Subject: Six-axis arm for small-part assembly

We build assembly equipment and sell it through dealers. Their customers want a small six-axis industrial arm to load, pick and assemble small parts. We expect to sell 800 a year.

It should reach 706 mm from the first axis to the wrist centre and carry 5 kg, tool included. The last three axes must bear 12, 12 and 7 N m. We need at least 300°/s on axes 1 to 3, 400°/s on axes 4 and 5, and 600°/s on axis 6. Repeatability should be ±0.03 mm. The column must turn 150° each way and the forearm 170°.

It stands on our pedestal, whose top is 240 mm square, with four M10 bolts on a 160 mm square. Cells stand side by side, so the arm may be 240 mm wide at most. Two fitters lift it, so 40 kg is the limit. Tools fit ISO 9409-1-31.5-4-M5.

Our controller stays in its own cabinet. It drives 200 V motors of 1150 W in total and has a 24 V brake supply. At the forearm, customers need 15 signal wires, two air lines for 6 mm tube at 5 bar, and a vacuum source. A small camera and light go beside the tool.

Some arms go into clean rooms: the housing must be sealed and able to be purged. The arm must hold its load when power fails. If control is lost at full speed, axes 1 to 3 must stop without breaking the arm's structure. Dealers' fitters must be able to change motors and reset zero on site.

The works cost should stay below €7,500 without the controller, and tooling must pay for itself in the first year. We machine and paint in house. Around us are foundries, die casters, forges, moulders, sheet-metal shops, gear cutters, extruders and harness makers.

# The design

## What 5 kg at full stretch asks

Links of 310 and 305 mm, an 88 mm shoulder offset and a 40 mm elbow offset give 88 + 310 + √(305² + 40²) = 706 mm. The last three axes meet in one point.

A 5 kg load weighs 49 N. The 12 N m wrist limit lets its centre lie 245 mm from the wrist centre. With the arm level:

- **J2:** 49 N × 0.86 m = 42 N m. The links add about 49 N m by estimate, so 91 N m in all.
- **J3:** 49 N × 0.55 m = 27 N m. The forearm and wrist add about 11 N m, so 38 N m.

## Where the drives go

| Choice | Taken | Alternative, and why it loses |
|---|---|---|
| Reduction | Strain wave units | A planetary head with 1 arcmin of play moves the flange 786 × 0.00029 = 0.23 mm; ±0.03 is allowed |
| J3 motor | Midway along the lower arm, with a belt | On the J3 axis outside the gear, it ends 41 + 37 + 92 = 170 mm from the centre; 120 is allowed |
| J5 and J6 motors | In the forearm | Placed behind J4, they need two nested shafts where the wires and air must pass |
| Lower arm | Held on both sides | On one side, a single roller ring takes the whole sideways moment |

The forearm motors cost J3 only 0.55 kg × 9.81 × (0.206 + 0.161) m = 2 N m. At J2, the two bearings stand 137 mm apart, so J1's 160 N m peak becomes 1.2 kN at each.

## Six axes from 1150 W

Two 400 W motors, one 200 W and three 50 W use the whole allowance. Rated torque is motor torque × ratio × 0.75, with 0.98 for each belt or mitre pair.

| Axis | First stage | Gear | Rated, N m | Needed, N m | Motor speed |
|---|---|---|---|---|---|
| J1 | direct | 80:1 | 76 | acceleration only | 5,010 rpm at 376°/s |
| J2 | direct | 100:1 | 95 | 91 | 5,830 at 350°/s |
| J3 | belt 24:20 | 80:1 | 45.2 | 38 | 6,000 at 375°/s |
| J4 | belt 40:30 | 80:1 | 12.5 | 12 | 8,000 at 450°/s |
| J5 | belt 24:18 | 80:1 | 12.5 | 12 | 8,000 at 450°/s |
| J6 | belt 24:18, mitre pair | 50:1 | 7.7 | 7 | 8,000 at 720°/s |

The 4:3 belts let one type of 50 W motor serve all three wrist axes, which helps the cost. J3's motor pulley has 20 teeth because equal pulleys would give 37.6 N m, just under the 38 needed. Peak torques of 160, 220, 90, 27, 23 and 12 N m stay below the reducers' 213, 233, 96, 43, 30 and 23. Each output runs on a crossed roller bearing.

Every motor has a brake. J2's holds 1.27 × 100 = 127 N m and J3's 0.64 × 24 / 20 × 80 = 61 N m, both above the need. A 17-bit encoder behind 80:1 resolves under 0.001 mm at the flange.

## Castings that 800 a year can pay for

Milled from solid, the turret would start as a block of about 236 × 172 × 317 mm, or 35 kg. Pressure dies for seven different hollow housings could not pay for themselves in a year. Sand casting with cores suits them; the open covers come from gravity dies. One forearm cover fits both sides.

| Pieces | Material | Process |
|---|---|---|
| Base, turret, lower arm, arm support, elbow housing, forearm, wrist housing | A356, T6 | sand cast, milled, painted |
| Arm covers, elbow cap, forearm covers | A356 | gravity die cast, milled, painted |
| Motor flanges, input caps, pulleys, wrist ring | 6061-T6 | turned, drilled or tooth-milled |
| Air manifold | 6061-T6 | sawn extrusion, drilled |
| Camera bracket and upright | 6061-T6 | laser cut, drilled |
| Turret cover, light stay | 5052-H32 | laser cut, painted |
| Floor plate, tool flange | C45 | turned, nickel plated |
| Shafts, trunnion, spacers | C45 | turned; bearing seats ground |
| Motor plates, panels, cable bracket | S235 | laser cut, zinc plated; bracket bent |
| J1 stop pin | S235 | turned, seat ground |
| Tool adapter, centring ring; cable sleeve | brass; acetal | turned |
| Gaskets | NBR | die cut |
| Battery board | FR4 | etched, soldered |

The sand castings need draft, about 1.2° on many walls, and 2 mm of stock on milled faces. Laser-cut plates need no tooling, and the steel ones carry their own threads.

## Stopping a runaway arm

Each main axis meets a solid stop 0.5° past its range.

J1 has an 18 mm mild steel pin in the turret and a tooth in the base. Peak drive torque gives 160 / 0.073 = 2.2 kN. At the pin's root, 25 mm inboard, that is 2,200 × 25 / 573 = 96 MPa against a yield of 235. A strike at full load and speed, 136 J by estimate, bends the pin about 25° and holds the force near 15 kN. The fitter then renews it.

J2 and J3 use bought M20 and M16 stop bolts with urethane heads, which run into pockets of the arm support.

## Wires and air through turning joints

The harness rolls in a U round the turret's neck and crosses J2 and J3 through their far bearings. It passes J4 in a sleeve of 17 mm bore. J4's 190° each way twists a free length of 375 mm, about 0.5° per mm.

The harness parts under the cable cover, so the upper half can be drawn out for a new J4 belt. Air runs in 6 × 4 mm hose to the lower arm, then in 4 × 2.5 mm hose where it twists. A plate on the forearm carries the signal socket and air fittings. The vacuum ejector sits below, fed from the first air line.

The cover gaskets are 1 mm thick and close to 0.8 mm. A lip seal closes the gap between turret and base. The base has a purge port, and the panel below it an exhaust port.

## Assembly and service

1. Build the J1 motor and gear under the turret, lower it into the base and screw the gear's output to the floor plate from below.
2. Fit J2's drive, the lower arm, J3's gear, the elbow housing, and J3's motor and belt.
3. Add the far bearings with their wave springs, then slide on the arm support.
4. Fit the forearm with J4's gear, then J4's motor and belt, then the wrist with its motors and belts.
5. Connect the harness, tension the belts, zero the axes and close the covers.

A 3 mm gauge pin through both links zeroes each joint. The J2 motor comes out through the far bearing with the arm in place. Its brake goes with it, as J3's does with the J3 motor, so a bolted lock bar must first hold the joint. Its seats and bolts have to be worked out for 91 N m at J2 and 38 N m at J3.

## Check against the brief

| Target | Verdict |
|---|---|
| 706 mm reach | Met |
| 5 kg | Not shown yet with the load's centre at the 245 mm limit from the wrist centre. There J2 needs 91 of its 95 N m, and J3 38 of its 37.6 × 24 / 20 = 45. J2's 4 N m in hand must be confirmed by weighing the links and measuring the warm drive; if it falls short, a 120:1 gear gives 114 N m at 300°/s |
| 12, 12, 7 N m | Not shown: 12.5, 12.5, 7.7 rated, if the drives reach the efficiency assumed. The wrist's own weight, about 0.5 N m, uses up the margin on J4 and J5. Measure all three; motor pulleys of 28, 17 and 17 teeth would give 13.4, 13.3 and 8.1 N m and still reach 420, 425 and 680°/s |
| Speeds | Met. J6 loses about 9°/s when J5 also runs at full speed |
| ±0.03 mm | To be tested |
| Column 150°, forearm 170° | Met: 170° and 190° |
| 40 kg | Met: 36 kg without the controller cables |
| 200 V, 1150 W, 24 V brakes | Met: 2 × 400 + 200 + 3 × 50 = 1150 W; six 24 V brakes at 0.3 A each |
| Pedestal and bolts | Met: foot 198 × 194 mm; the drain valve reaches 114 mm from the centre |
| 240 mm width | Met with the axes at zero: 221 mm from the belt cover to the drain valve. The light, centred 83 mm from the centre line, then reaches 83 + 27 = 110 mm, and the vacuum hose's nipple 103 + 5 = 108 mm. In motion J6 can swing the light out to 149 mm and J4 the hose to about 130 mm; the cell must leave that room, as it must for the column's turn, which takes the arm much farther. The cables coiled beside the base must be led away |
| ISO tool face | Met on the bare flange, and 10 mm farther out on the camera bracket. A tool's short spigot can't reach the flange through the bracket, so a brass ring pressed into the bracket centres it in the flange and leaves a recess 20 mm wide and 4 mm deep for the tool. The bracket's 10 mm pin leaves 4.8 mm of the pin hole open, against 5 mm in the flange; a 12 mm pin would leave 2.8. Tools bolt on in the adapter's place, with screws 10 mm longer |
| 15 wires, two air lines | Met in number; flow through the 2.5 mm bore to be tested |
| Vacuum, camera and light | Ejector fitted, its vacuum to be tested. It runs whenever the first air line has pressure; a valve to shut it off isn't in the model yet. Camera and light are mounted, with a limit on J6 below; the cell supplies their leads |
| Sealing and purging | Ports and seals fitted, except at J5's far bearing: the plain 6005 listed must become a sealed one. Cleanliness to be tested |
| Holding without power | Met: brakes on all axes. J4 and J5 hold 0.32 × 4/3 × 80 = 34 N m against 12, J6 21 against 7 |
| Runaway stop | To be tested, including J1's roller bearing, which takes much of the 15 kN. First the strike loads on J2's and J3's stop bolts and their cast pockets must be worked out |
| Service on site | Zeroing met. Motor changes missed on J2 and J3 until the lock bars are worked out and made; then, as on the other axes, to be tested |
| €7,500, tooling payback | Not costed; parts, labour and tooling must be added up from quotes before release. Sand castings, laser-cut plates, the shared wrist motor and the shared forearm cover serve it |

Weak spots that stay open, to be put to the buyer:

- The arm must leave its pedestal, and the turret must come off, to change the J1 motor or a bent J1 stop pin.
- J4 to J6 have no hard stops. J4 needs one, unless the controller's limit is shown to protect the harness.
- With the camera and light fitted, J6 turns fully only while J5 is within 70° of straight. The cell's program must guard the rest, and keep the vacuum hose clear of the lower arm.
- Harness life in twist is still to be tested.

Open points, not yet in the model that follows:

- Release waits for the lock bars of J2 and J3, the ejector's valve and the sealed bearing at J5.

design.py (build123d, millimetres) builds the pieces and their assembly, and ends with product, the parts list, where each made piece names the folder of its shop programs. Its other words: bodies: what moves as one, the first standing still; joins: how the copies of a body hold; order: each copy with the way it comes from, and how far; show: about six seconds of the product at work; stands: false if it is held, hung or bolted down; mounted: what a wall, door or bench holds; yearly: how many are made in a year; spec: the ratings, loads, sizes and flows of such a product; drives: what moves each axis; tools: tool points with their payload; harnesses: wires and cables with their ends, holds and runs, cut to length; tolerances: datums, sizes and fits that matter, by piece. Part 1 of 5:

FILE: design.py
"""Six-axis industrial robot arm, 5 kg payload, 706 mm reach."""

import functools
import math
from collections import defaultdict
from typing import NamedTuple

from build123d import *


# ---- Axes and pose
SHOULDER_X, SHOULDER_Z = -88, 330
ARM_LENGTH, ELBOW_OFFSET, FOREARM_LENGTH, FLANGE_Z = 310, 40, 305, 80
POSE = {"J1": 0, "J2": -2, "J3": -35, "J4": 0, "J5": 121, "J6": -8}
TRAVEL = {"J1": (-170, 170), "J2": (-65, 150), "J3": (-70, 190), "J4": (-190, 190), "J5": (-135, 135), "J6": (-360, 360)}

# ---- Shop sizes
STOCK, DRAFT, LEAD = 2, math.tan(math.radians(1.2)), 0.5
PILOT_PLAY, PRESS = 0.04, 0.01
EDGE_BREAK = 0.3  # on the rims of the castings' milled faces
GASKET, GASKET_GAP = 1, 0.8
PITCH = {3: 0.5, 4: 0.7, 5: 0.8, 6: 1, 8: 1.25, 10: 1, 12: 1.75, 16: 1.5, 20: 1.5, 22: 1, 25: 1}
CLEAR = {3: 3.4, 4: 4.5, 5: 5.5, 6: 6.6, 8: 9}
COUNTERBORE = {3: 6, 4: 8, 5: 10, 6: 11, 8: 14}
NEAR, FAR, UP, DOWN, BACK, FRONT = (Vector(v) for v in ((0, -1, 0), (0, 1, 0), (0, 0, 1), (0, 0, -1), (1, 0, 0), (-1, 0, 0)))


class Reducer(NamedTuple):
    """A strain wave unit: output face at z = 0, input face at z = length."""
    d: float
    length: float
    nose: float
    step: float
    pcd: float
    count: int
    screw: int
    out_d: float
    out_length: float
    out_pcd: float
    out_count: int
    out_screw: int
    mouth: float
    cam: tuple
    hub: tuple
    shaft: float
    set_screw: tuple
    dowel: str


class Motor(NamedTuple):
    """A servo motor: flange face at z = 0, shaft along +z."""
    square: float
    flange: float
    stator: float
    rotor: float
    brake: tuple
    encoder: tuple
    pilot: tuple
    pcd: float
    screw: int
    shaft: tuple


class Turned(NamedTuple):
    """A round piece along z from start; each step is (diameter, where it ends)."""
    start: float
    outside: list
    inside: list = []
    point: tuple = ()  # a cone on the last step: its length and its smallest diameter


class StopPin(NamedTuple):
    """A stop bolt whose head is covered with urethane."""
    d: float
    length: float
    m: int
    stud: float


class Pulley(NamedTuple):
    """An HTD pulley from z = 0: a hub as large as the flange, then the teeth."""
    pitch: float
    teeth: int
    cord: float
    groove: tuple  # depth, root radius, flare of the flank, tip radius
    hub: float
    width: float
    flange: float
    bore: float
    screw_z: float
    belt: tuple
    rim: float = 0  # a second flange, beyond the teeth

    @property
    def d(self):
        return round(self.teeth * self.pitch / math.pi - 2 * self.cord, 1)


# ---- Drives: catalogue sizes
SIZE_32 = Reducer(112, 43, 96, 13, 104, 18, 4, 78, 16, 57, 10, 8, 86, (80, 28, 38), (30, 18, 38), 14, (), "Dowel")
SIZE_25 = Reducer(85, 37, 73, 10, 79, 18, 3, 58, 13, 42, 8, 6, 66, (61, 25, 33), (30, 18, 37.5), 15, (4, 22), "Dowel")
SIZE_14 = Reducer(55, 29, 42.5, 12, 49, 6, 3, 31, 7.5, 23, 7, 3, 38, (34, 19, 25), (15, 14.6, 27.5), 8, (3, 17), "Small dowel")
DOWELS, NOSE_Z = {"Dowel": (5, 12), "Small dowel": (3, 8), "Tool pin": (5, 10)}, 3
BORE_POSITION, MILLED_POSITION, LARGEST_BORED = 0.035, 0.055, 100  # diameters of the tolerance zones of dowel holes and bearing seats; larger seats are milled
SHAFT_SEAL, CAM_NECK_END, SEAL_WASHER, SHAFT_THREAD = (25, 35, 5), 47.5, (5.2, 9, 1), (5, 12)  # J1 and J2: the seal runs on the wave generator's neck
MOTOR_400 = Motor(60, 6, 58, 32, (48, 30), (42, 20), (50, 3), 70, 5, (14, 30))
MOTOR_200 = MOTOR_400._replace(stator=42)
MOTOR_50 = Motor(40, 5, 40, 18, (36, 18), (34, 12), (30, 2), 46, 4, (8, 16))
ARM_PULLEY = Pulley(5, 24, 0.57, (2.2, 1.6, 6, 0.5), 1, 11.5, 43, 14, 5.75, (9, 1.7))  # grooves to ISO 13050, H5M
J3_MOTOR_PULLEY = ARM_PULLEY._replace(teeth=20, flange=37)
WRIST_PULLEY = Pulley(3, 24, 0.38, (1.3, 0.9, 15, 0.3), 4.5, 11.5, 26, 8, 2.3, (6, 1.2))  # grooves to ISO 13050, H3M
J4_PULLEY = WRIST_PULLEY._replace(teeth=40, flange=42, bore=30)
WRIST_MOTOR_PULLEY = WRIST_PULLEY._replace(teeth=18, flange=20, rim=0.5)
J4_MOTOR_PULLEY = WRIST_MOTOR_PULLEY._replace(teeth=30, flange=32)
J4_CENTRES, J4_SLOT, J4_PULLEY_GAP, MOTOR_PULLEY_Z = 43.2, 5, 2, 5
KEY_WIDTH, KEY_LENGTH, KEY_DEPTH, MOTOR_KEY_Z, SHAFT_FLAT = 5, 10, 3, 24, 0.5
SOCKET_BLOCK, POWER_SOCKET_X, ENCODER_SOCKET_X = (28, 9, 11), -7, 7
MITRE_MODULE, MITRE_TEETH, MITRE_FACE, MITRE_BACK, BACKLASH = 1, 20, 4.5, 20, 0.09
HOLLOW_RING, HOLLOW_FLANGE, HOLLOW_BOSS, HOLLOW_SHAFT = (64, 12), (80, 29), (60, 37), (J4_PULLEY.bore, 25, -22, 36)
HOLLOW_RING_PCD, HOLLOW_FLANGE_PCD, HOLLOW_SCREWS = 54, 74, 12

# ---- Oil and grease ports, stops and mastering
PLUGS = {12: "Port plug M12x10", 5: "Port plug M5x5", 4: "Port plug M4x4", 3: "Port plug M3x4"}
J1_PORTS, J2_DRAIN, PORT_DRILLING = [(0, 21), (0, 39)], [(60, 39)], 3.5  # angle and place on the case: J1's filler and vent behind the panel, J2's drain at its lowest point
CENTRE_PORT = (12, [(0, 0)])  # in the outputs of J1 (its drain) and J2 (its level plug, and the way to the screw in the motor's shaft)
DRAIN_WELL, DRAIN_RING, DRAIN_Z, DRAIN_THREAD = 18, (19, 1.5), 7, 8  # J1's oil runs through the floor plate to a valve on the far side of the foot
J2_PORTS, J6_PORTS = (5, [(0, -17), (0, 17)]), (3, [(0, -3), (0, 3)])  # in the reducers' outputs
J3_PORTS, J5_PORTS = (5, [(-27, 0), (27, 0)]), (3, [(-11, -11), (-11, 11)])  # in the input caps
MITRE_PORTS = (5, [(0, -5), (0, 5)])
J2_PIN, J3_PIN = StopPin(34, 20, 20, 20), StopPin(28, 14, 16, 16)
OVERRUN = 0.5  # a stop is met this many degrees past the range
# The J1 pin bears the drive's peak torque unharmed. A strike at full load and speed (136 J) bends it some 25 degrees, which holds the
# force on the castings to 15 kN; it is then renewed.
J1_PIN_FIT = 20  # H7/s6
J1_PIN = Turned(17, [(J1_PIN_FIT + 4 * PRESS, 48), (18, 77.5)], point=(17.5, 9))
MASTER_PLUG, MASTER_SUNK = 4, 0.3  # closes each gauge hole that leads under a cover
MASTER_PIN = 3  # a gauge pin goes through both links of a joint: J1 at -90 degrees, through the purge port; the others at 0
J2_MASTER, J3_MASTER, J4_MASTER_Z, J5_MASTER, J6_MASTER_Z = (38, 55), (-42, 16), -51, (-19, 22), 74

# ---- Base
FOOT, FOOT_HEIGHT, FOOT_HOLES = 194, 16, 160
WASHER_ROOM, FOOT_CUT_ANGLE = 23, 65  # for M10 washers, ISO 7089
DRUM_R, BASE_HEIGHT, BOX_HEIGHT, PANEL_X = 86.5, 231, 198, 89
BASE_PLAN = [(0, 0, DRUM_R - 0.5), (85, -59, 6), (89, 0, 4), (85, 59, 6), (0, 0, DRUM_R - 0.5), (-108, 33, -26), (-82, 0, 12), (-108, -33, -26)]
BASE_ROOM = [(0, 0, 78), (68, -53, 8), (68, 53, 8)]
BASE_MOUTH_R, BASE_RING_Z, FLOOR_SEAT_Z, FLOOR_PCD, J1_OUTPUT_Z = 79, 30, 13, 160, 24
J1_STOP_TIP, J1_STOP_Z, J1_STOP_HEIGHT = 69, 213, 32
BASE_EARTH_X, BASE_EARTH_Z, BASE_EARTHS = 80, 48, {"supply": -23, "bond": -12, "trunk": 20}  # a screw for each conductor
PANEL_SIZE, PANEL_WINDOW, PANEL_Z, PANEL_SHEET = (126, 166), (102, 144), 113, 3
PANEL_SCREWS = [(y, z) for y in (-57, 57) for z in (-76, -26, 26, 76)]
PURGE_Z = 206
PANEL_ROUND = {"power": (-24, -15), "signal": (14, -22)}
PANEL_DSUB = {"brake": (-38, 24, 90), "user": (2, 62, 0)}
PANEL_AIR, PANEL_EXHAUST, PANEL_EARTH = [(-36, -51), (38, -51)], (-38, 61), (0, -58)
BOARD_SIZE, BOARD_AT, BOARD_LIFT, CELL_X, CELL_PEG_Y = (44, 64), (24, 22), 6, 9, 8.5
BOARD_HOLES = [(x, y) for x in (-17.5, 17.5) for y in (-27.5, 27.5)]
DSUB_POSTS, DSUB_REAR, DSUB_CUTOUT = 33.3, (27.5, 10.7), (28.4, 11.4)  # IEC 60807, shell size A
ROUND_SOCKETS, BULKHEAD_PORT = {"power": 25, "signal": 22}, -17
FLOOR_REGISTER = SIZE_32.out_d + PILOT_PLAY  # eased, so that the reducer's pilot and its dowel enter together
FLOOR_PLATE = Turned(1, [(176, FLOOR_SEAT_Z), (139.9, 19), (90, 26)], [(0, J1_OUTPUT_Z), (FLOOR_REGISTER, 26)])
MOTOR_FLANGE = Turned(41, [(SIZE_32.mouth - PILOT_PLAY, 43), (SIZE_32.d, 51), (84 - 2 * PILOT_PLAY, 53)], [(29, 42), (SHAFT_SEAL[1], 47.8), (50, 51), (80, 53)])
MOTOR_SEAT, FLANGE_PILOT = 51, 84
BRACKET_WIDTH, BRACKET_FOOT, BRACKET_HEIGHT, BRACKET_SHEET, BRACKET_Y, LOOP_LOW, LOOP_HIGH = 24, 20, 98, 2, 68, 101, 186
BRACKET_HOLES = [(-6, -14), (6, -14)]

# ---- Turret
HEAD_R, HEAD_HALF, NECK_R, NECK_BORE = 62, 56.5, 46, 80
SLOPE, SLOPE_HEIGHT = 32, 32.5
SADDLE = [((-86, 234), (86, 234), 86, 2), ((-86, 245), (85, 245), 85, 2), ((-88, 257), (78, 256), 70, 2.1),
          ((-94, 276), (66, 266), 52, 2.5), ((-102, 322), (61, 274), 44, 3), ((-84, 372), (61, 281), 39, 3.4)]  # front, rear, half width, fullness
SADDLE_ROOM = [((-79, 240), (79, 240), 79, 2), ((-80, 252), (73, 251), 65, 2.1), ((-88, 274), (60, 262), 46, 2.5),
               ((-96, 316), (55, 270), 36, 3), ((-80, 357), (53, 274), 31, 3.4)]
HATCH, HATCH_SHEET = [(63, -29, 8), (136, -12, 15), (136, 12, 15), (63, 29, 8)], 2.5
HATCH_WINDOW = [(72, -19, 6), (132, -8, 8), (132, 8, 8), (72, 19, 6)]
HATCH_SCREWS = [(s, way * y) for s, y in ((61, 30), (104, 26), (144, 15)) for way in (-1, 1)]
CABLE_SLOT, CROSS_BAR, SKIRT = (59, 22, 72), (84, -4), [(50, 229), (84, 233.5)]
SKIRT_TOP, PAD_FILLET = [(82, 239), (NECK_R, 248)], 6  # the skirt thickens toward the neck, and the J1 pin's pad is blended into it
BLANKING_SCREW = (-53, 275)
STOP_RADIUS, STOP_ANGLE, STOP_BOSS_R, STOP_BOSS_Y = 81.5, -37, 18, 22
SHOULDER_BEARING, ELBOW_BEARING, BEARING_Y, BEARING_BOSS = (100, 116, 8), (60, 76, 8), 60, 16
THIN_RACE = (4, 2.5)  # height of their inner rings, and depth of the groove
SPRING_GAP, SPRING_STRIP, SPRING_WAVES = 2.5, (3.2, 0.5), {SHOULDER_BEARING[1]: 6, ELBOW_BEARING[1]: 5}  # wave springs behind their outer rings

# ---- Lower arm
ARM_INNER, ARM_SEAM, ARM_CROWN, COVER_WALL, SCREW_SEAT = 58, 90, 107, 3.5, 4  # widths
ARM_OUTLINE = [(0, 0, 62), (-139, 250, 200), (0, ARM_LENGTH, 55), (-109, 238, -70), (-260, 118, -220)]
ARM_ROOT = [(0, 0, 63), (-139, 250, 201), (0, ARM_LENGTH, 56), (-119, 238, -70), (-270, 118, -220)]
ARM_TOP = [(0, 0, 41), (-139, 250, 180), (0, ARM_LENGTH, 34), (-109, 238, -90), (-260, 118, -240)]
ARM_SCREWS = [(0, -57, -90), (55, 24, 0), (55, 122, 0), (55, 231, 0), (51, 309, 15), (0, 360, 90),
              (-50, 308, 180), (-33, 231, 180), (-34, 130, 180), (-52, 23, 160)]  # x, z, and the way that the recess opens
LUGS = [[((55, 10), (79, 12), (74, 35), (56, 56)), ((55, 13), (76, 16), (72, 34), (56, 53))],
        [((-44, 77), (-68, 57), (-81, 30), (-55, 21)), ((-44, 66), (-62, 53), (-71, 35), (-55, 26))]]  # root and face of each lug
LUG_Y, LUG_HOLES = 82, {6: [(65, 34), (-58, 49)], 5: [(70, 22), (-65, 38)]}
ARM_JACKS, ARM_EDGE_HOLE = [(7, 360, 90), (-7, -57, -90)], (-42, 214)  # tapped holes beside the end screws lift a cover off its gasket
STOP_LUGS = [(STOP_ANGLE - TRAVEL["J2"][0] + OVERRUN, 60), (360 + STOP_ANGLE - TRAVEL["J2"][1] - OVERRUN, 122)]  # angles of the pin's cradle and the heel
J3_STOP_RADIUS, J3_STOP_ANGLE, J3_STOP_WALL = 72, 124, 11  # the pin stands in the elbow's far side and runs into two pockets of the support
FOLD_ANGLE, FOLD_ROOM = -71.5, [(66, 57), (74, 66), (92, 66.5), (100, 71), (120, 75), (260, 75)]  # what the folded forearm sweeps as J4 turns: distance from J3, radius
BOX_OUTLINE = [(2, 97, 22), (38, 108, 22), (40, 168, 20), (-10, 168, 20), (-22, 102, 10)]
BOX_SCREWS, BOX_DOWELS = [(-22, 101), (40, 98), (44, 175), (-16, 174)], [(4, 86), (16, 178)]
BOX_DOWEL_DEPTH, DOWEL_SLOT = 7, 7  # the support takes the upper dowel in a slot that points at the lower one
J3_MOTOR, J3_PLATE_Y, J3_PLATE, J3_SLOTS, MOTOR_WINDOW = (14, 130.5), 72, (64, 100, 6), (44, 84), 66
ARM_RELIEF = [(-42.5, 166, 256, 10), (-37.5, 146, 253, 6.5), (-31, 110, 249, 3)]  # steps for the folded forearm: edge, bottom, top, depth
EAR_RELIEF, BACK_RELIEF = (83, (196, 226), 20, 9), (58.5, 236, 4)  # for the corners of the forearm's root: radius, angles, width, depth; edge, height, depth
J2_OUTPUT_Y, J3_OUTPUT_Y, J3_CAP_NOSE = 83, 41, 36
J3_CAP = Turned(35, [(SIZE_25.mouth - PILOT_PLAY, 37), (SIZE_25.d, 40), (J3_CAP_NOSE - PILOT_PLAY, 48.5)], [(28, 47.5), (25, 48.5)])
J3_SHAFT = Turned(18, [(15 - PILOT_PLAY, 37.5), (15 + PRESS, 47.5), (17.5, 49.5), (14 - PILOT_PLAY, 61)])
J3_SHAFT_KEYS = [(24, 15), (55, 14)]
ARM_CLIPS, ARM_EARTH, ARM_CLIP_Y = [(-6, 112), (-7, 216)], (-19, 132), 77
COUPLING, COUPLING_AT, COUPLING_PORT_X = (30, 30, 12), (6, 168), 9
SUPPORT_WINDOW = (26, 136, 40, 52)

# ---- Elbow: x, bottom, top, half width, fullness below and above, widest line
ELBOW_ROWS = [(-56, -16, 96, 55.5, 2, 2, 40), (-42, -28, 97, 55.5, 2.4, 2.4, 39), (-22, -44, 97, 55, 3, 2.5, 35),
              (2, -50, 98, 55, 3.3, 2.5, 30), (27, -49, 96, 54, 3.5, 2.5, 25), (54, -45, 88, 51, 3.5, 2.5, 20)]
CAP_RIM = (-46, 90, 51.5, 3.5, 2.5, 21)
CAP_ROWS = [(50, -44, 82, 49, 3.5, 2.5, 18), (59, -43.5, 73, 48.5, 3.4, 2.5, 14), (69, -42, 63, 47.5, 3.3, 2.5, 10),
            (79, -39, 52, 46, 3.2, 2.5, 6), (87, -34, 39, 42, 3.1, 2.6, 2), (91, -27, 27, 36, 3, 2.7, 0), (92.5, -19, 17, 28, 3, 2.8, 0)]
ELBOW_FRONT, ELBOW_BACK, ELBOW_RING_R, ELBOW_HUB_R, ELBOW_WALL, ELBOW_LAND = -60.5, 48, 56.5, 48.5, 4.5, 9
ELBOW_PADS, ELBOW_PAD_Z = (-40, 13), 104
CAP_SCREWS = [(-13, 86, 90), (13, 86, 90), (-33, -34, 225), (33, -34, 315)]
J4_SEAT_X, J4_WALL_X, J4_MOTOR_X, J4_PULLEY_X, ELBOW_FLOOR_Y = -46, -38, -13, -36, 35.5
J4_POSTS = [(y, ELBOW_OFFSET + z) for y in (-24.5, 24.5) for z in (-25.5, 25.5)]
J4_POCKET, J3_BOSS_Y = (60, 66), 31  # the face under the J4 motor's posts, and beside it the end of the stop pin's boss
ELBOW_PILLAR, ELBOW_EARTH, MOTOR_SHEET, J4_FORK = (27, -17), (28.5, 46), 5, (46, 34)
SLEEVE_PLAY = 0.3  # end play of the sleeve's flange, so that the J4 reducer seats on the forearm's metal
CABLE_SLEEVE = Turned(-29, [(23.5, 37), (59.9, 40 - SLEEVE_PLAY)], [(17, 40 - SLEEVE_PLAY)])

# ---- Forearm, from the wrist centre
FORE_SEAM, FORK_HALF, FORE_WALL, COVER_END, BAND_END, FORE_END = 44, 33, 4.5, 213, 230, 243.5  # widths
FORE_OUTLINE = [(0, 0, 35), (140, 350, 399), (206, -39, 7), (206, 39, 7), (140, -350, 399)]
FORE_TOP = [(0, 0, 20), (120, 350, 383), (150, -12.5, 20), (150, 12.5, 20), (120, -350, 383)]
FORE_SWELL = [(0, -1), (0.012, 3.5), (0.07, 8), (0.19, 12.5), (0.42, 17), (0.66, 19.7), (1, 21.5)]  # share of the way from rim to top, height
FORE_SCREWS = [(-31.3, 0, 180), *[(x, way * z, way * a) for x, z, a in ((15, 32.5, 97), (96, 42, 96), (156, 44, 88), (208, 36, 0)) for way in (-1, 1)]]
FORE_BOSS = (4.5, 10.5)  # radius and depth of the bosses under the covers' rear screws
FORE_JACKS, NECK_RIB_Z = [(208, 30, 0), (-31, -5.5, 180)], 38
FORK_WEB = [(69, 0, 12), (150, -81, 12), (300, 0, 12), (150, 81, 12)]
FORE_WINDOW = [(84, -15, 7), (160, -15, 7), (160, 15, 7), (84, 15, 7)]
J5_MOTOR_X, J6_MOTOR_X, WRIST_PLATE, WRIST_SLOT_Z = 99, 144, (42, 68), 28
J5_OUTPUT_Y, PULLEY_Y = FORE_SEAM - SIZE_14.length, FORE_SEAM + MOTOR_PULLEY_Z
USER_PAD_Z, USER_PLATE, USER_PLATE_X, USER_WINDOW, USER_SOCKET_X, USER_SHEET = 51, (90, 60), 152, (70, 43), 137, 3
USER_SCREWS = [(x, y) for x in (-39, 39) for y in (-25.5, 25.5)]
MANIFOLD = [(163, 0), (196, 0), (196, 2), (188, 9), (163, 13)]
MANIFOLD_WIDTH, AIR_Y, AIR_Z, MANIFOLD_SCREWS = 42, 15.5, 6, [(168, 0), (182, 0)]
AIR_INLETS, AIR_BRANCH, EJECTOR_INLET = [(171, -15), (171, 15)], (182, -15), (9, 14)
FORE_CLIP, FORE_EARTH = (197, -13), (146, 28)
VALVE, VALVE_X, VALVE_Y, VALVE_Z, VALVE_SCREWS = (44, 16, 14), 117, -28, -50, (-9.5, 9.5)
VALVE_OVERHANG, VALVE_PORT_X, VALVE_PAD = 9, 3, 32

# ---- Wrist and tool
BARREL_R, BARREL_NECK_R, BARREL_TOP, WRIST_HALF, J6_OUTPUT_Z = 31.5, 29, 70.5, 20.5, 72
WRIST_OUTLINE = [(0, 0, 31.5), (30, 40, 4), (-30, 40, 4)]
WRIST_BOSS = (-34, 28, 45, 9)  # face, bottom, top, half width
WRIST_RING = Turned(J6_OUTPUT_Z - SIZE_14.step, [(SIZE_14.d - 0.1, BARREL_TOP + GASKET_GAP), (2 * BARREL_R, 77)], [(43, 69.5), (41, 77)])
TOOL_PCD, TOOL_PIN, TOOL_RECESS = 31.5, 5, (20, 4)  # ISO 9409-1-31.5-4-M5
TOOL_FLANGE = Turned(69.5, [(40, FLANGE_Z)], [(SIZE_14.out_d, J6_OUTPUT_Z), (12, FLANGE_Z - TOOL_RECESS[1]), (TOOL_RECESS[0], FLANGE_Z)])
RING_SUNK, FLANGE_SUNK, WRIST_CAP_Z, WRIST_FLOOR = 3, 5.8, 32, 4
CAP_NOSE = [(22, 27), (SIZE_14.mouth - PILOT_PLAY, SIZE_14.length), (SIZE_14.d - 0.2, WRIST_CAP_Z)]
J5_CAP = Turned(25.4, [*CAP_NOSE, (22, 33.5)], [(16, 32.5), (13, 33.5)])
J6_CAP = Turned(25.4, [*CAP_NOSE, (22, 45.5)], [(16, 44.5), (13, 45.5)])
J5_PILOT_Z, J5_PILOT = 4.5, (4, 9, 4)  # the shaft's second bearing, in the reducer's output
J5_SHAFT = Turned(J5_PILOT_Z + 0.3, [(4 + PRESS / 2, 9), (8 - PILOT_PLAY, 27.5), (8 + PRESS / 2, 32.5), (10, 34), (8 - PILOT_PLAY, 45.5)])
J6_SHAFT = Turned(13, [(8 - PILOT_PLAY, 27.5), (8 + PRESS / 2, 44.5), (10, 52), (6 - PILOT_PLAY, 63)])
CROSS_SHAFT = Turned(9, [(6 - PILOT_PLAY, MITRE_BACK), (10, 22), (8 + PRESS / 2, 46), (8 - PILOT_PLAY, 60.5)])
TRUNNION = Turned(18.5, [(31 - PILOT_PLAY, WRIST_HALF), (46, 25), (30, 32), (25 - PRESS, 48.5)], [(17, 21), (13, 22), (16, 48.5)])
TRUNNION_PCD, TRUNNION_SCREWS, MITRE_SCREW_Z = 38, 6, 16
BEARING_SPACER = Turned(0, [(15.9, 7)], [(13, 7)])
PULLEY_SPACER = Turned(0, [(10.4, 3)], [(8.1, 3)])
CIRCLIP = {16: (16.8, 1, 1.4), 28: (29.4, 1.2, 2.4)}  # spiral rings without lugs, in DIN 472 grooves: groove diameter, thickness, radial wall
GROOVES = {"J3 input cap": (28, 36.2), "J5 input cap": (16, 26.4), "J6 input cap": (16, 26.4), "Wrist trunnion": (16, 46)}
SHAFT_CIRCLIP, SHAFT_GROOVES = (23.9, 1.2, 2.6), {"Wrist trunnion": FORE_SEAM}  # a spiral ring in the DIN 471 groove of a 25 mm shaft
TOOL_PLATE, TONGUE_X, TONGUE_Y = 10, -54, 52
TOOL_OUTLINE = [(0, 0, 30), (-30, TONGUE_Y - 4, 4), (TONGUE_X + 4, TONGUE_Y - 4, 4), (TONGUE_X + 4, -3, 4)]
TOOL_ADAPTER = Turned(-3.5, [(TOOL_RECESS[0] - PILOT_PLAY, 0), (50, 17)], [(12, 3), (18, 17)])  # it sits on the camera bracket as any tool does
# Pressed into the camera bracket, the ring centres it in the flange and leaves a recess as deep as the flange's.
CENTRING_RING = Turned(-3.5, [(TOOL_RECESS[0] - PILOT_PLAY, 0), (TOOL_RECESS[0] + PRESS, TOOL_PLATE - TOOL_RECESS[1])], [(12, TOOL_PLATE - TOOL_RECESS[1])])
UPRIGHT, UPRIGHT_AT, UPRIGHT_SCREWS, UPRIGHT_EYE = (44, 58, 8), (-6, -4), (1, 10.5), (-16, 4)
CAMERA, CAMERA_AT, CAMERA_SCREWS = (28, 38, 30), (-14, -8), [(-22, -21), (-6, -21)]
STAY = [(-62, -39, 3), (-52, -39, 3), (-30, -12, 4), (-29, 7, 3), (-52, 7, 3), (-70, -1, 3), (-83, -19, 3)]
STAY_SCREWS, LIGHT_SCREWS = [(-46, 5), (-34, 5)], [(-73, -25), (-65, -25)]
RING_LIGHT, RING_LIGHT_AT, STAY_SHEET = (54, 30, 20), (-89, 83, -40), 3

# ---- The controller's cables, coiled against the base, and the hank of hose on the forearm
COIL = [(114, 240), (23, 243), (-72, 225), (-138, 182), (-169, 126), (-142, 67), (-77, 37), (0, 30), (102, 40), (194, 72), (233, 142), (197, 208)]
COIL_Y, BOOT, PLUG_ELBOW = -114, 20, (22, 59)
LOOSE_PLUGS = {"Power plug": ((38, 20, 58, 18), (-185, -176, 6), 17), "Signal plug": ((28, 14, 36, 13), (-216, -168, 60), 34),
               "Terminal plug": ((22, 14, 30, 13), (-128, -182, 163), 200)}  # sizes, place of the mouth, lean
COIL_SECTION, COIL_TIES, COIL_SLACK = (46, 38), (0, 2, 4, 7, 9), (8, 1, 7, 5, 2)
HOSE, HANK, HANK_PITCH, NIPPLE = 4.5, (98, -68, -58), 4.8, (132, -103, -58)
PETALS = [(40, 50), (32, 230), (37, 80), (38, 265), (35, 138), (37, 312), (39, 183)]  # reach and angle of each loop


# ================================================================ frames
def frame(at, way, along=None):
    """A place whose z points along way."""
    return Plane(at, along or (FAR if abs(Vector(way).X) > 0.9 else BACK), way).location


SHOULDER = Pos(SHOULDER_X, 0, SHOULDER_Z)
ARM = SHOULDER * Rot(0, -POSE["J2"], 0)
ELBOW = ARM * Pos(0, 0, ARM_LENGTH) * Rot(0, POSE["J3"], 0)
FORE = ELBOW * Pos(-FOREARM_LENGTH, 0, ELBOW_OFFSET)
WRIST = FORE * Rot(0, POSE["J5"] - 90, 0)
TOOL = WRIST * Pos(0, 0, FLANGE_Z) * Rot(0, 0, POSE["J6"])
SLOPE_AT = SHOULDER * Rot(0, SLOPE, 0)
PANEL_AT = frame((PANEL_X + GASKET_GAP, 0, PANEL_Z), BACK)
J1_AT = Pos(0, 0, J1_OUTPUT_Z)
J2_AT = frame((0, -J2_OUTPUT_Y, 0), FAR)
J3_AT = frame((0, -J3_OUTPUT_Y, 0), NEAR)
J4_AT = frame((J4_SEAT_X, 0, ELBOW_OFFSET), FRONT)
J5_AT = frame((0, -J5_OUTPUT_Y, 0), NEAR)
J6_AT = frame((0, 0, J6_OUTPUT_Z), DOWN)
J6_CLOCK = 180 / (SIZE_14.out_count + 1)  # sets the output's screws between the flange's threads


# ================================================================ outlines
def polar(r, degrees):
    return r * math.cos(math.radians(degrees)), r * math.sin(math.radians(degrees))


def spot(place, *xyz):
    return (place * Pos(*xyz)).position


def heading(place, *xyz):
    return (spot(place, *xyz) - place.position).normalized()


def ring(place, pcd, count, z=0):
    """A bolt circle that starts half a pitch from x."""
    return [spot(place, *polar(pcd / 2, (k + 0.5) * 360 / count), z) for k in range(count)]


def output_holes(place, gear, z=0):
    """The evenly spaced holes in a reducer's output: the dowel's, on y, and then the screws'."""
    return [spot(place, *polar(gear.out_pcd / 2, 90 + k * 360 / (gear.out_count + 1)), z) for k in range(gear.out_count + 1)]


def at_y(y, spots):
    return [Vector(s[0], y, s[1]) for s in spots]


def grid(width, height, x=0, y=0):
    return [(x + u * width / 2, y + v * height / 2) for u, v in ((-1, -1), (1, -1), (1, 1), (-1, 1))]


def corners(width, height, r, x=0, y=0):
    return [(u, v, r) for u, v in dict.fromkeys(grid(width - 2 * r, height - 2 * r, x, y))]


def side(y):
    return Plane.XZ.offset(-y)


def chain(circles, inset=0, plane=Plane.XY):
    """Lines and arcs laid anticlockwise round circles (u, v, r) like a belt; a negative r is a hollow."""
    def point(circle, angle):
        return Vector(circle[0] + (circle[2] - inset) * math.cos(angle), circle[1] + (circle[2] - inset) * math.sin(angle))

    pairs = list(zip(circles, [*circles[1:], circles[0]]))
    normals = [math.atan2(b[1] - a[1], b[0] - a[0]) - math.acos((a[2] - b[2]) / math.dist(a[:2], b[:2])) for a, b in pairs]
    edges = []
    for k, (a, b) in enumerate(pairs):
        swept = (normals[k] - normals[k - 1]) % math.tau - math.tau * (a[2] < 0)
        edges.append(Edge.make_three_point_arc(*(point(a, normals[k] - share * swept) for share in (1, 0.5, 0))))
        edges.append(Edge.make_line(point(a, normals[k]), point(b, normals[k])))
    return plane * Face(Wire(edges))


def drafted(circles, *levels, parting=0, inset=0, slope=DRAFT):
    """Sections across y that shrink away from the parting."""
    return [chain(circles, inset + abs(y - parting) * slope, side(y)) for y in levels]


def oval(plane, low, high, half, full_low, full_high, widest):
    """Four quarter curves from low to high along the plane's x; fullness 2 is an ellipse, 4 nearly square."""
    edges = []
    for tip, full, way, forward in ((low, full_low, -1, 1), (high, full_high, -1, -1), (high, full_high, 1, 1), (low, full_low, 1, -1)):
        handle = (8 * 2 ** (-1 / full) - 4) / 3
        poles = [(tip, 0), (tip, way * handle * half), (widest + handle * (tip - widest), way * half), (widest, way * half)]
        edges.append(Edge.make_bezier(*poles[::forward]))
    return plane * Face(Wire(edges))


def across(x, low, high, half, *rest, inset=0):
    return oval(Plane((x, 0, 0), UP, BACK), low + inset, high - inset, half - inset, *rest)


def saddle(front, rear, half, full):
    start, run = Vector(front[0], 0, front[1]), Vector(rear[0] - front[0], 0, rear[1] - front[1])
    return oval(Plane(start, run, run.cross(FAR)), 0, run.length, half, full, full, run.length / 2)


def spun(profile, place=Location()):
    """A solid of revolution from (r, z) corners."""
    return Solid.revolve(Face(Wire.make_polygon([(*polar(r, 37), z) for r, z in profile])), 360, Axis.Z).moved(place)


def post(at, way, r, length, slope=0):
    return spun([(0, 0), (r, 0), (r - slope * length, length), (0, length)], frame(at, way))


def barrel(x, z, r, near, far):
    """A boss along y, drafted both ways from y = 0."""
    return spun([(0, -near), (r - near * DRAFT, -near), (r, 0), (r - far * DRAFT, far), (0, far)], frame((x, 0, z), FAR))


def prism(face, way, length):
    return Solid.extrude(face, way * length)


def flank(turned, inside=False):
    """The (r, z) corners of a turned piece's outside or bore, with a lead-in on every edge that stands out."""
    steps, way = (turned.inside, -1) if inside else (turned.outside, 1)
    points, start = [], turned.start
    for k, (d, end) in enumerate(steps):
        other = turned.outside if inside else turned.inside or [(0, 0)]
        drops = [way * (d - steps[n][0]) / 2 if 0 <= n < len(steps) else abs(d - other[0 if n < 0 else -1][0]) / 4 for n in (k - 1, k + 1)]
        first, last = (0 if not d or drop < 0.5 else 0.3 if min(drop, end - start) < 1.5 else LEAD for drop in drops)
        points += [(d / 2 - way * first, start), (d / 2, start + first)][not first:] + [(d / 2, end - last), (d / 2 - way * last, end)][not last:]
        start = end
    return [*points[:-2], (d / 2, end - turned.point[0]), (turned.point[1] / 2, end)] if turned.point and points else points


def section(turned):
    bore = flank(turned, True) or [(0, turned.start), (0, turned.outside[-1][1])]
    return Face(Wire.make_polygon([(r, 0, z) for r, z in flank(turned) + bore[::-1]]))


def level(shape, axis, value):
    return [e for e in shape.edges() if all(abs(tuple(e @ t)[axis] - value) < 0.001 for t in (0, 0.3, 0.6, 1))]


# ================================================================ machined features; way points out of the metal
class Flat(NamedTuple):
    """A milled face, or with a corner radius a pocket."""
    at: Vector
    way: Vector
    length: float
    width: float
    radius: float = 0
    height: float = 5
    along: Vector = None

    def solids(self):
        plane = Plane(frame(self.at, self.way, self.along))
        return [prism(chain(corners(self.length, self.width, self.radius or 1), 0, plane), self.way, self.height)]


class PinSlot(Flat):
    """A slot whose flanks are finished to fit a dowel."""


class Seat(NamedTuple):
    """A bore; cored is the hole that is there before, and a lead-in marks a fit."""
    at: Vector
    way: Vector
    d: float
    depth: float
    cored: float = 0
    lead: float = 0

    def solids(self):
        r = self.d / 2
        mouth = [(r, -self.lead), (r + self.lead, 0)] if self.lead else [(r, 0)]
        return [spun([(0, -self.depth), (r, -self.depth), *mouth, (0, 0)], frame(self.at, self.way))]


class Spigot(NamedTuple):
    """A round that is left standing; all out to the diameter outer goes."""
    at: Vector
    way: Vector
    d: float
    depth: float
    outer: float
    lead: float = 0

    def solids(self):
        r = self.d / 2
        tip = [(r - self.lead, 0), (r, -self.lead)] if self.lead else [(r, 0)]
        return [spun([*tip, (r, -self.depth), (self.outer / 2, -self.depth), (self.outer / 2, 0)], frame(self.at, self.way))]


class Track(NamedTuple):
    """A curved slot with round ends, about an axis along y through at; its angles run from x toward z."""
    at: Vector
    way: Vector
    radius: float
    angles: tuple
    width: float
    depth: float

    def point(self, angle, out=0):
        return Vector(self.at) + at_y(0, [polar(self.radius + out, angle)])[0]

    def solids(self):
        (start, end), r = sorted(self.angles), self.width / 2
        sides = [[polar(self.radius + out, a) for a in (start, (start + end) / 2, end)] for out in (r, -r)]
        caps = [[sides[0][k], Vector(polar(self.radius, a)) + polar(r, a + turn), sides[1][k]] for k, a, turn in ((0, start, -90), (2, end, 90))]
        slot = Face(Wire([Edge.make_three_point_arc(*arc) for arc in sides + caps]))
        return [prism(Pos(*self.at) * (Plane.XZ * slot), -self.way, self.depth)]


class Holes(NamedTuple):
    """Drilled, "tapped", "reamed" or "jig reamed" holes; sunk is the depth of a counterbore for a screw's head, point the drill's angle."""
    points: list
    way: Vector
    d: float
    depth: float
    kind: str = "drilled"
    through: bool = False
    sunk: float = 0
    point: float = 140

    @property
    def drill(self):
        return round(self.d - {"drilled": 0, "tapped": PITCH.get(self.d), "reamed": 0.2, "jig reamed": 0.2}[self.kind], 2)

    @property
    def drilled(self):
        return self.depth + (0.5 if self.through else {"drilled": 0, "tapped": 3 * PITCH.get(self.d, 0), "reamed": 1, "jig reamed": 0}[self.kind])

    @property
    def head(self):
        return COUNTERBORE[next(m for m in CLEAR if CLEAR[m] == self.d)]

    def solids(self):
        r, core, tip = self.d / 2, self.drill / 2, self.drilled + self.drill / 2 * math.tan(math.radians(90 - self.point / 2))
        mouth = [(self.head / 2, 0), (self.head / 2, -self.sunk), (r, -self.sunk)] if self.sunk else [(r, 0)]
        foot = [(r, -self.drilled), (0, -self.drilled)] if self.through else [(r, -self.depth), (core, -self.depth), (core, -self.drilled), (0, -tip)]
        return [spun(list(dict.fromkeys([(0, 0), *mouth, *foot])), frame(p, self.way)) for p in self.points]


class Recesses(NamedTuple):
    """Seats for screw heads that open through a cover's edge."""
    points: list
    way: Vector
    outward: list
    d: float
    height: float
    run: float = 10

    def solids(self):
        slot = [(0, 0, self.d / 2), (self.run, 0, self.d / 2)]
        return [prism(chain(slot, 0, Plane(p, out, self.way)), self.way, self.height) for p, out in zip(self.points, self.outward)]


class BackFaces(NamedTuple):
    """Faces round the far ends of through holes, at least d across; a side and face cutter comes in from outward."""
    points: list
    way: Vector
    outward: list
    d: float
    height: float
    cutter: float = 80

    def centres(self, back=0):
        return [Vector(p) + out * ((self.cutter - self.d) / 2 + back) for p, out in zip(self.points, self.outward)]

    def solids(self):
        return [post(p, -self.way, self.cutter / 2, self.height) for p in self.centres()]


class Grooves(NamedTuple):
    """The tooth gaps of a timing pulley: a round root, flared flanks and rounded tips."""
    at: Vector
    way: Vector
    pulley: Pulley
    depth: float

    def flank(self):
        """One side of the gap on x: start, middle and end of the tip's arc, and the start of the root's."""
        (deep, root, flare, tip), r = self.pulley.groove, self.pulley.d / 2
        centre, tip_r = r - deep + root, r - 0.9 * tip
        angle = flare + math.degrees(math.asin((root + tip - centre * math.sin(math.radians(flare))) / tip_r))
        arc = [Vector(polar(tip_r, angle)) + polar(tip, a) for a in (angle, (angle + flare - 90) / 2, flare - 90)]
        return [*arc, Vector(centre, 0) + polar(root, flare + 90)]

    def solids(self):
        left, r = self.flank(), self.pulley.d / 2
        right, outside = [Vector(p.X, -p.Y) for p in left], (r + 2, 0)
        edges = [e for s in (left, right) for e in (Edge.make_line(outside, s[0]), Edge.make_three_point_arc(*s[:3]), Edge.make_line(*s[2:]))]
        gap = prism(Face(Wire([*edges, Edge.make_three_point_arc(left[3], (r - self.pulley.groove[0], 0), right[3])])), DOWN, self.depth)
        return [gap.moved(frame(self.at, self.way) * Rot(0, 0, 360 * k / self.pulley.teeth)) for k in range(self.pulley.teeth)]


def output_cuts(place, gear, z, way, d, depth, sunk=0):
    """The holes of a link that is screwed and dowelled to a reducer's output."""
    dowel, *screws = output_holes(place, gear, z)
    return [Holes(screws, way, d, depth, through=True, sunk=sunk), Holes([dowel], way, DOWELS[gear.dowel][0], depth, "reamed", True)]


def master_hole(at, way, depth, through=False):
    return Holes([at], way, MASTER_PIN, depth, "reamed", through)


def master_thread(at, way):
    return Holes([at], way, MASTER_PLUG, 5.5, "tapped")


def machine(features):
    for feature in features:
        add(feature.solids(), mode=Mode.SUBTRACT)


# ================================================================ base
def stop_tooth():
    """The tooth in the base's mouth; at each end of J1 the cone of the turret's pin lies along one of its flanks."""
    (d, end), (length, tip) = J1_PIN.outside[-1], J1_PIN.point
    heel, toe = (Vector(-x, r).rotate(Axis.Z, -TRAVEL["J1"][1] - OVERRUN) for x, r in ((end - length, d / 2), (end, tip / 2)))
    flank_points = [heel + (toe - heel) * (x - heel.X) / (toe.X - heel.X) for x in (J1_STOP_TIP, BASE_MOUTH_R + 2)]
    outline = [(p.X, way * p.Y, J1_STOP_Z - J1_STOP_HEIGHT / 2) for way in (1, -1) for p in flank_points[::way]]
    return prism(Face(Wire.make_polygon(outline)), UP, J1_STOP_HEIGHT)


BASE_STUDS = [Vector(BASE_EARTH_X, y, BASE_EARTH_Z) for y in BASE_EARTHS.values()]


@functools.cache
def base_skin():
    with BuildPart() as foot:
        loft(drafted(corners(FOOT + 4, FOOT_HEIGHT + 6, 4, 0, FOOT_HEIGHT / 2 - 1), -FOOT / 2, 0, FOOT / 2), ruled=True)
        extrude(chain(corners(FOOT + 6, FOOT + 2, 18)), 40, both=True, mode=Mode.INTERSECT)
    with BuildPart() as drum:
        extrude(chain(BASE_PLAN, 0, Plane.XY.offset(4)), BOX_HEIGHT)
        with BuildSketch(Plane.YZ):
            with BuildLine():
                roof = Spline((-92, BOX_HEIGHT - 11), (-62, BOX_HEIGHT - 1), (0, BOX_HEIGHT + 2), (62, BOX_HEIGHT - 1), (92, BOX_HEIGHT - 11))
                Polyline(roof @ 1, (92, 0), (-92, 0), roof @ 0)
            make_face()
        extrude(amount=110, both=True, mode=Mode.INTERSECT)
    with BuildPart() as skin:
        add([foot.part, drum.part])
        add(spun([(0, 8), (DRUM_R + 6, 8), (DRUM_R + 5, FOOT_HEIGHT - 1), (DRUM_R, FOOT_HEIGHT + 8), (DRUM_R, BASE_HEIGHT + STOCK), (0, BASE_HEIGHT + STOCK + 3)]))
        add(post((76, 0, PURGE_Z), BACK, 11, 15, 0.1))
    return skin.part


@functools.cache
def base_room():
    with BuildPart() as room:
        extrude(chain(BASE_ROOM, 0, Plane.XY.offset(BASE_RING_Z)), BOX_HEIGHT - 12 - BASE_RING_Z)
        fillet(level(room.part, 2, BASE_RING_Z), 5)
        add(spun([(0, -25), (68, -25), (68, BASE_RING_Z - 1), (75, BASE_RING_Z + 1), (BASE_MOUTH_R, BASE_RING_Z + 6), (BASE_MOUTH_R, BASE_HEIGHT + 25), (0, BASE_HEIGHT + 25)]))
        extrude(chain(corners(*PANEL_WINDOW, 8, 0, PANEL_Z), 0, Plane.YZ.offset(60)), 55)
        add(stop_tooth(), mode=Mode.SUBTRACT)
        for x, y, z in BASE_STUDS:
            add(prism(chain([(y, z - 15, 6.5), (y, z, 6.5)], 0, Plane.YZ.offset(x - 10)), BACK, 10 + STOCK), mode=Mode.SUBTRACT)
    return room.part


BASE_CUTS = [
    Flat((0, 0, 0), DOWN, FOOT + 8, FOOT + 8),
    Seat((0, 0, 0), DOWN, 177, FLOOR_SEAT_Z, 136),
    Seat((0, 0, FLOOR_SEAT_Z), DOWN, 140, BASE_RING_Z - FLOOR_SEAT_Z + 1, 136, LEAD),
    Holes(ring(Location(), FLOOR_PCD, 12, FLOOR_SEAT_Z), DOWN, 6, 12, "tapped"),
    Holes([(x, y, 0) for x, y in grid(FOOT_HOLES, FOOT_HOLES)], DOWN, 12, FOOT_HEIGHT + 1, through=True),
    BackFaces([(x, y, FOOT_HEIGHT - 1.5) for x, y in grid(FOOT_HOLES, FOOT_HOLES)], DOWN, [Vector(s) for s in grid(*polar(2, FOOT_CUT_ANGLE))], WASHER_ROOM, 4),
    Holes([(-60, y, 0) for y in (-85, 85)], DOWN, 6, 9, "reamed"),
    Flat((0, 0, BASE_HEIGHT), UP, 174, 174),
    Flat((PANEL_X, 0, 124), BACK, 136, 200),
    Holes([(PANEL_X, y, PANEL_Z + z) for y, z in PANEL_SCREWS], BACK, 4, 8, "tapped"),
    Holes([(PANEL_X, 0, PURGE_Z)], BACK, 5, 5.5, "tapped"),
    master_hole((PANEL_X, 0, PURGE_Z), BACK, PANEL_X - J1_STOP_TIP, True),
    *[Seat(p + BACK * 3, BACK, 13.5, 3) for p in BASE_STUDS],
    Holes(BASE_STUDS, BACK, 4, 10, "tapped", True),
    Holes([(0, FOOT / 2, DRAIN_Z)], FAR, DRAIN_THREAD + 2, 9, through=True),
]


def make_base():
    with BuildPart() as base:
        add(base_skin())
        add(base_room(), mode=Mode.SUBTRACT)
        machine(BASE_CUTS)
    return base.part


# ================================================================ turret
NECK_Z = J1_OUTPUT_Z + MOTOR_SEAT
J2_SEAT_Y = J2_OUTPUT_Y - MOTOR_SEAT
STOP_PIN = (SHOULDER_X + polar(STOP_RADIUS, STOP_ANGLE)[0], SHOULDER_Z + polar(STOP_RADIUS, STOP_ANGLE)[1])
J1_PIN_FACE, J1_BOSS_END = J1_PIN.outside[0][1], 11 - J1_PIN.start
NECK_MOUNT = frame((0, NECK_R + 0.5, LOOP_HIGH - 16), FAR, UP)
TURRET_CLIP = SLOPE_AT * Pos(CROSS_BAR[0], 4, CROSS_BAR[1]) * Rot(0, 0, 215)
TURRET_EARTH = SLOPE_AT * Pos(CROSS_BAR[0], 15, CROSS_BAR[1])
SLOPE_UP, SLOPE_ALONG = heading(SLOPE_AT, 0, 0, 1), heading(SLOPE_AT, 1, 0, 0)


@functools.cache
def turret_skin():
    with BuildPart() as skin:
        loft([saddle(*row) for row in SADDLE])
        loft([SLOPE_AT * face for face in drafted(corners(500, 200, 10, 0, SLOPE_HEIGHT + 3.5 - 100), -100, 0, 100)], ruled=True, mode=Mode.INTERSECT)
        add(barrel(SHOULDER_X, SHOULDER_Z, HEAD_R, HEAD_HALF + STOCK, HEAD_HALF + STOCK))
        add(post((SHOULDER_X, HEAD_HALF, SHOULDER_Z), FAR, 55, 13.5, 0.15))
        add(spun([(0, NECK_Z - 4), (58, NECK_Z - STOCK), (58, NECK_Z + 14), (49, NECK_Z + 16), (NECK_R, NECK_Z + 20),
                  (NECK_R, 225), *SKIRT, (84, 236), (0, 236)]))
        loft(drafted([(-90, 240, 5), (-70, 240, 5), (-70, 280, 5), (-98, 280, 7), (-92, 262, 10)], -10, 0, 10, slope=0.15), ruled=True)
        x, z = -J1_PIN_FACE - PAD_FILLET, SKIRT[0][1]
        pad = [*corners(20, 38, 3, 10 - J1_PIN_FACE, J1_STOP_Z + 2)[:3], (x - 10, z + 7, 3), (x, z - PAD_FILLET, -PAD_FILLET)]
        loft(drafted(pad, -18, 0, 18), ruled=True)
        loft(drafted([(SHOULDER_X + share * J2_MASTER[0], SHOULDER_Z + share * J2_MASTER[1], r) for share, r in ((0.87, 8), (1, 5.2))], 0, HEAD_HALF + 1.5), ruled=True)
        add(post((BLANKING_SCREW[0], -30, BLANKING_SCREW[1]), NEAR, 9, HEAD_HALF + STOCK - 30, 0.05))
        loft(drafted([(*STOP_PIN, STOP_BOSS_R + 1), (STOP_PIN[0] - 24, STOP_PIN[1] + 16, 20)], 26, HEAD_HALF + 1.5, parting=26, slope=0.03), ruled=True)
        add(post(spot(NECK_MOUNT, 0, 0, -5), FAR, 9, 5 + STOCK, 0.1))
    return skin.part

@functools.cache
def turret_room():
    with BuildPart() as room:
        loft([saddle(*row) for row in SADDLE_ROOM])
        add(spun([(0, SKIRT_TOP[0][1]), *SKIRT_TOP, (0, SKIRT_TOP[1][1])]), mode=Mode.SUBTRACT)
        add(post((SHOULDER_X, -16, SHOULDER_Z), NEAR, HEAD_R - 1, 70), mode=Mode.SUBTRACT)
        extrude(chain(corners(14, 14, 4, CROSS_BAR[0], CROSS_BAR[1] - 5), 0, Plane(SLOPE_AT * side(0).location)), 70, both=True, mode=Mode.SUBTRACT)
        add(post((STOP_PIN[0], STOP_BOSS_Y, STOP_PIN[1]), FAR, STOP_BOSS_R - 2, HEAD_HALF - STOP_BOSS_Y, -0.03), mode=Mode.SUBTRACT)
        add(spun([(0, -80), (54.5, -80), (54.5, -J2_SEAT_Y - STOCK), (40, -J2_SEAT_Y - STOCK), (40, -17), (53, -17), (56, -14),
                  (56, 47), (53, 50), (44, 50), (44, 92), (0, 92)], SHOULDER * frame((0, 0, 0), FAR)))
        add(post((0, 0, NECK_Z - 25), UP, NECK_BORE / 2, 200))
        boss = Vector(J1_BOSS_END, 0, J1_STOP_Z)  # the J1 pin's boss, on a web across the neck
        add([post(boss, FRONT, 16, 37), prism(chain(corners(36, 10, 2, boss.X - 22, boss.Z), 0, side(-NECK_R)), FAR, 2 * NECK_R)], mode=Mode.SUBTRACT)
        extrude(chain(HATCH_WINDOW, 0, Plane(SLOPE_AT).offset(18)), 35)
        extrude(chain(corners(*CABLE_SLOT[1:], 10, CABLE_SLOT[0]), 0, Plane.XY.offset(225)), 24)
    return room.part


TURRET_CUTS = [
    Flat((0, 0, NECK_Z), DOWN, 120, 120),
    Seat((0, 0, NECK_Z), DOWN, FLANGE_PILOT, 12, NECK_BORE, LEAD),
    Holes(ring(J1_AT, SIZE_32.pcd, SIZE_32.count, MOTOR_SEAT), DOWN, 4, 10.5, "tapped"),
    Seat(spot(SHOULDER, 0, -HEAD_HALF - 3, 0), NEAR, 150, 3, 109),
    Seat(spot(SHOULDER, 0, -HEAD_HALF, 0), NEAR, 113, HEAD_HALF - J2_SEAT_Y, 109),
    Seat(spot(SHOULDER, 0, -J2_SEAT_Y, 0), NEAR, FLANGE_PILOT, 16, 80, LEAD),
    Holes(ring(SHOULDER * J2_AT * Rot(0, 0, SLOPE), SIZE_32.pcd, SIZE_32.count, MOTOR_SEAT), NEAR, 4, 10.5, "tapped"),
    Seat((BLANKING_SCREW[0], -HEAD_HALF, BLANKING_SCREW[1]), NEAR, 10, 3),
    Holes(at_y(3 - HEAD_HALF, [BLANKING_SCREW]), NEAR, 4, 9.5, "tapped"),
    Seat(spot(SHOULDER, 0, BEARING_Y + 11, 0), FAR, 112, 3, 88),
    Seat(spot(SHOULDER, 0, BEARING_Y + 8, 0), FAR, 92, 19, 88),
    Spigot(spot(SHOULDER, 0, BEARING_Y + 8, 0), FAR, 105, BEARING_Y + 8 - HEAD_HALF, 2 * (STOP_RADIUS + 8.5)),
    Spigot(spot(SHOULDER, 0, BEARING_Y + 8, 0), FAR, SHOULDER_BEARING[0] + 2 * PRESS, 8, 108, LEAD),
    Seat((STOP_PIN[0], HEAD_HALF + 16, STOP_PIN[1]), FAR, 2 * STOP_BOSS_R + 3, 16),
    Holes(at_y(HEAD_HALF, [STOP_PIN]), FAR, J2_PIN.m, J2_PIN.stud + 2.5, "tapped"),
    master_hole(spot(SHOULDER, J2_MASTER[0], HEAD_HALF, J2_MASTER[1]), FAR, 6),
    master_hole((0, NECK_R, PURGE_Z), FAR, NECK_R - NECK_BORE / 2, True),
    Seat(spot(NECK_MOUNT, 0, 0, 3), FAR, 20, 3),
    Holes([NECK_MOUNT.position], FAR, 4, 7, "tapped", True),
    Flat(spot(SLOPE_AT, 108, 0, SLOPE_HEIGHT), SLOPE_UP, 112, 104, 10.5, 6, SLOPE_ALONG),
    Holes([spot(SLOPE_AT, s, y, SLOPE_HEIGHT) for s, y in HATCH_SCREWS], SLOPE_UP, 4, 7.5, "tapped"),
    Flat(spot(SLOPE_AT, CROSS_BAR[0], 0, CROSS_BAR[1]), SLOPE_UP, 24, 40, 8.5, 3, SLOPE_ALONG),
    Holes([TURRET_CLIP.position, TURRET_EARTH.position], SLOPE_UP, 4, 8, "tapped"),
]
TURRET_JIG = [Holes([(-J1_PIN_FACE, 0, J1_STOP_Z)], FRONT, J1_PIN_FIT, J1_PIN_FACE - J1_PIN.start, "jig reamed", point=118),
              Holes([spot(SLOPE_AT * J2_AT, *polar(HEAD_R + 1, angle), z) for angle, z in J2_DRAIN], DOWN, 10, 8, through=True)]  # under J2's drain plug


def make_turret():
    with BuildPart() as turret:
        add(turret_skin())
        add(turret_room(), mode=Mode.SUBTRACT)
        machine(TURRET_CUTS + TURRET_JIG)
    return turret.part


# ================================================================ lower arm
ARM_PARTING = ARM_INNER - STOCK


def arm_side(way):
    return [chain(ARM_ROOT, 0, side(way * (ARM_INNER if way < 0 else ARM_PARTING))), chain(ARM_OUTLINE, 0, side(way * (ARM_SEAM + STOCK)))]


def lug(y, heel, tip, crown, end):
    a, b, c, d = at_y(y, (heel, tip, crown, end))
    return Face(Wire([Edge.make_line(a, b), Edge.make_three_point_arc(b, c, d), Edge.make_line(d, a)]))


def arm_tray(way, floor):
    """The hollow under an arm cover, with the bosses under the cover's screws and jacking holes left standing."""
    with BuildPart() as tray:
        loft(drafted(ARM_OUTLINE, way * floor, way * (ARM_SEAM + 3), parting=way * (ARM_SEAM + 3), inset=5, slope=1.5 * DRAFT), ruled=True)
        fillet(level(tray.part, 1, way * floor), 3)
        add([post(p, FAR * way, 6.5, 40, 1.5 * DRAFT) for p in at_y(way * ARM_INNER, ARM_SCREWS + ARM_JACKS)], mode=Mode.SUBTRACT)
    return tray.part


@functools.cache
def lower_arm_skin():
    with BuildPart() as trough:
        add(arm_tray(-1, ARM_INNER + 6))
        add([post((0, -ARM_INNER, z), NEAR, r, 40, 1.5 * DRAFT) for z, r in ((0, 64), (ARM_LENGTH, 56))], mode=Mode.SUBTRACT)
        loft(drafted(corners(130, 108, 6, *J3_MOTOR), -ARM_INNER, -J3_PLATE_Y - STOCK, parting=-ARM_INNER), ruled=True, mode=Mode.SUBTRACT)
    with BuildPart() as skin:
        loft(arm_side(-1), ruled=True)
        rear, front = LUGS
        loft([lug(-ARM_INNER, *rear[0]), lug(-LUG_Y, *rear[1])], ruled=True)
        loft([lug(-ARM_INNER, *front[0][::-1]), lug(-LUG_Y, *front[1][::-1])], ruled=True)
        loft(drafted(BOX_OUTLINE, -ARM_INNER, ARM_INNER + STOCK, parting=-ARM_INNER), ruled=True)
        add(trough.part, mode=Mode.SUBTRACT)
    return skin.part


def lower_arm_cups():
    return [spun([(0, -15), *profile, (0, 21)], frame((0, -ARM_INNER, z), NEAR))
            for z, profile in ((0, [(55, -15), (54.5, 16), (47, 16), (46, 21)]), (ARM_LENGTH, [(41, -15), (40.5, 21)]))]


def forearm_sweep(wall=0):
    """The room that the forearm takes when it is folded right down, however J4 is turned."""
    axis = Pos(0, 0, ARM_LENGTH) * Rot(0, FOLD_ANGLE, 0) * frame((0, 0, ELBOW_OFFSET), FRONT, UP)
    return spun([(0, FOLD_ROOM[0][0]), *[(r + wall, along) for along, r in FOLD_ROOM], (0, FOLD_ROOM[-1][0])], axis)


@functools.cache
def lower_arm_room():
    with BuildPart() as room:
        loft(drafted(BOX_OUTLINE, -ARM_INNER - 4, ARM_INNER - 6, parting=-ARM_INNER - 4, inset=4.5), ruled=True)
        add([post(p, NEAR, 8, 18, 0.03) for p in at_y(ARM_INNER, BOX_SCREWS + BOX_DOWELS)], mode=Mode.SUBTRACT)
        add(forearm_sweep(4.5), mode=Mode.SUBTRACT)
        add(prism(chain(corners(MOTOR_WINDOW, MOTOR_WINDOW + 2, 8, *J3_MOTOR), 0, side(-ARM_SEAM)), FAR, 40))
        add(prism(chain(corners(*SUPPORT_WINDOW[2:], 10, *SUPPORT_WINDOW[:2]), 0, side(40)), FAR, 40))
    return room.part


def back_relief(way):
    edge, z, depth = BACK_RELIEF
    return Flat((edge + 20, way * (ARM_INNER + depth), z), NEAR * way, 40, 58, 10.5, depth)
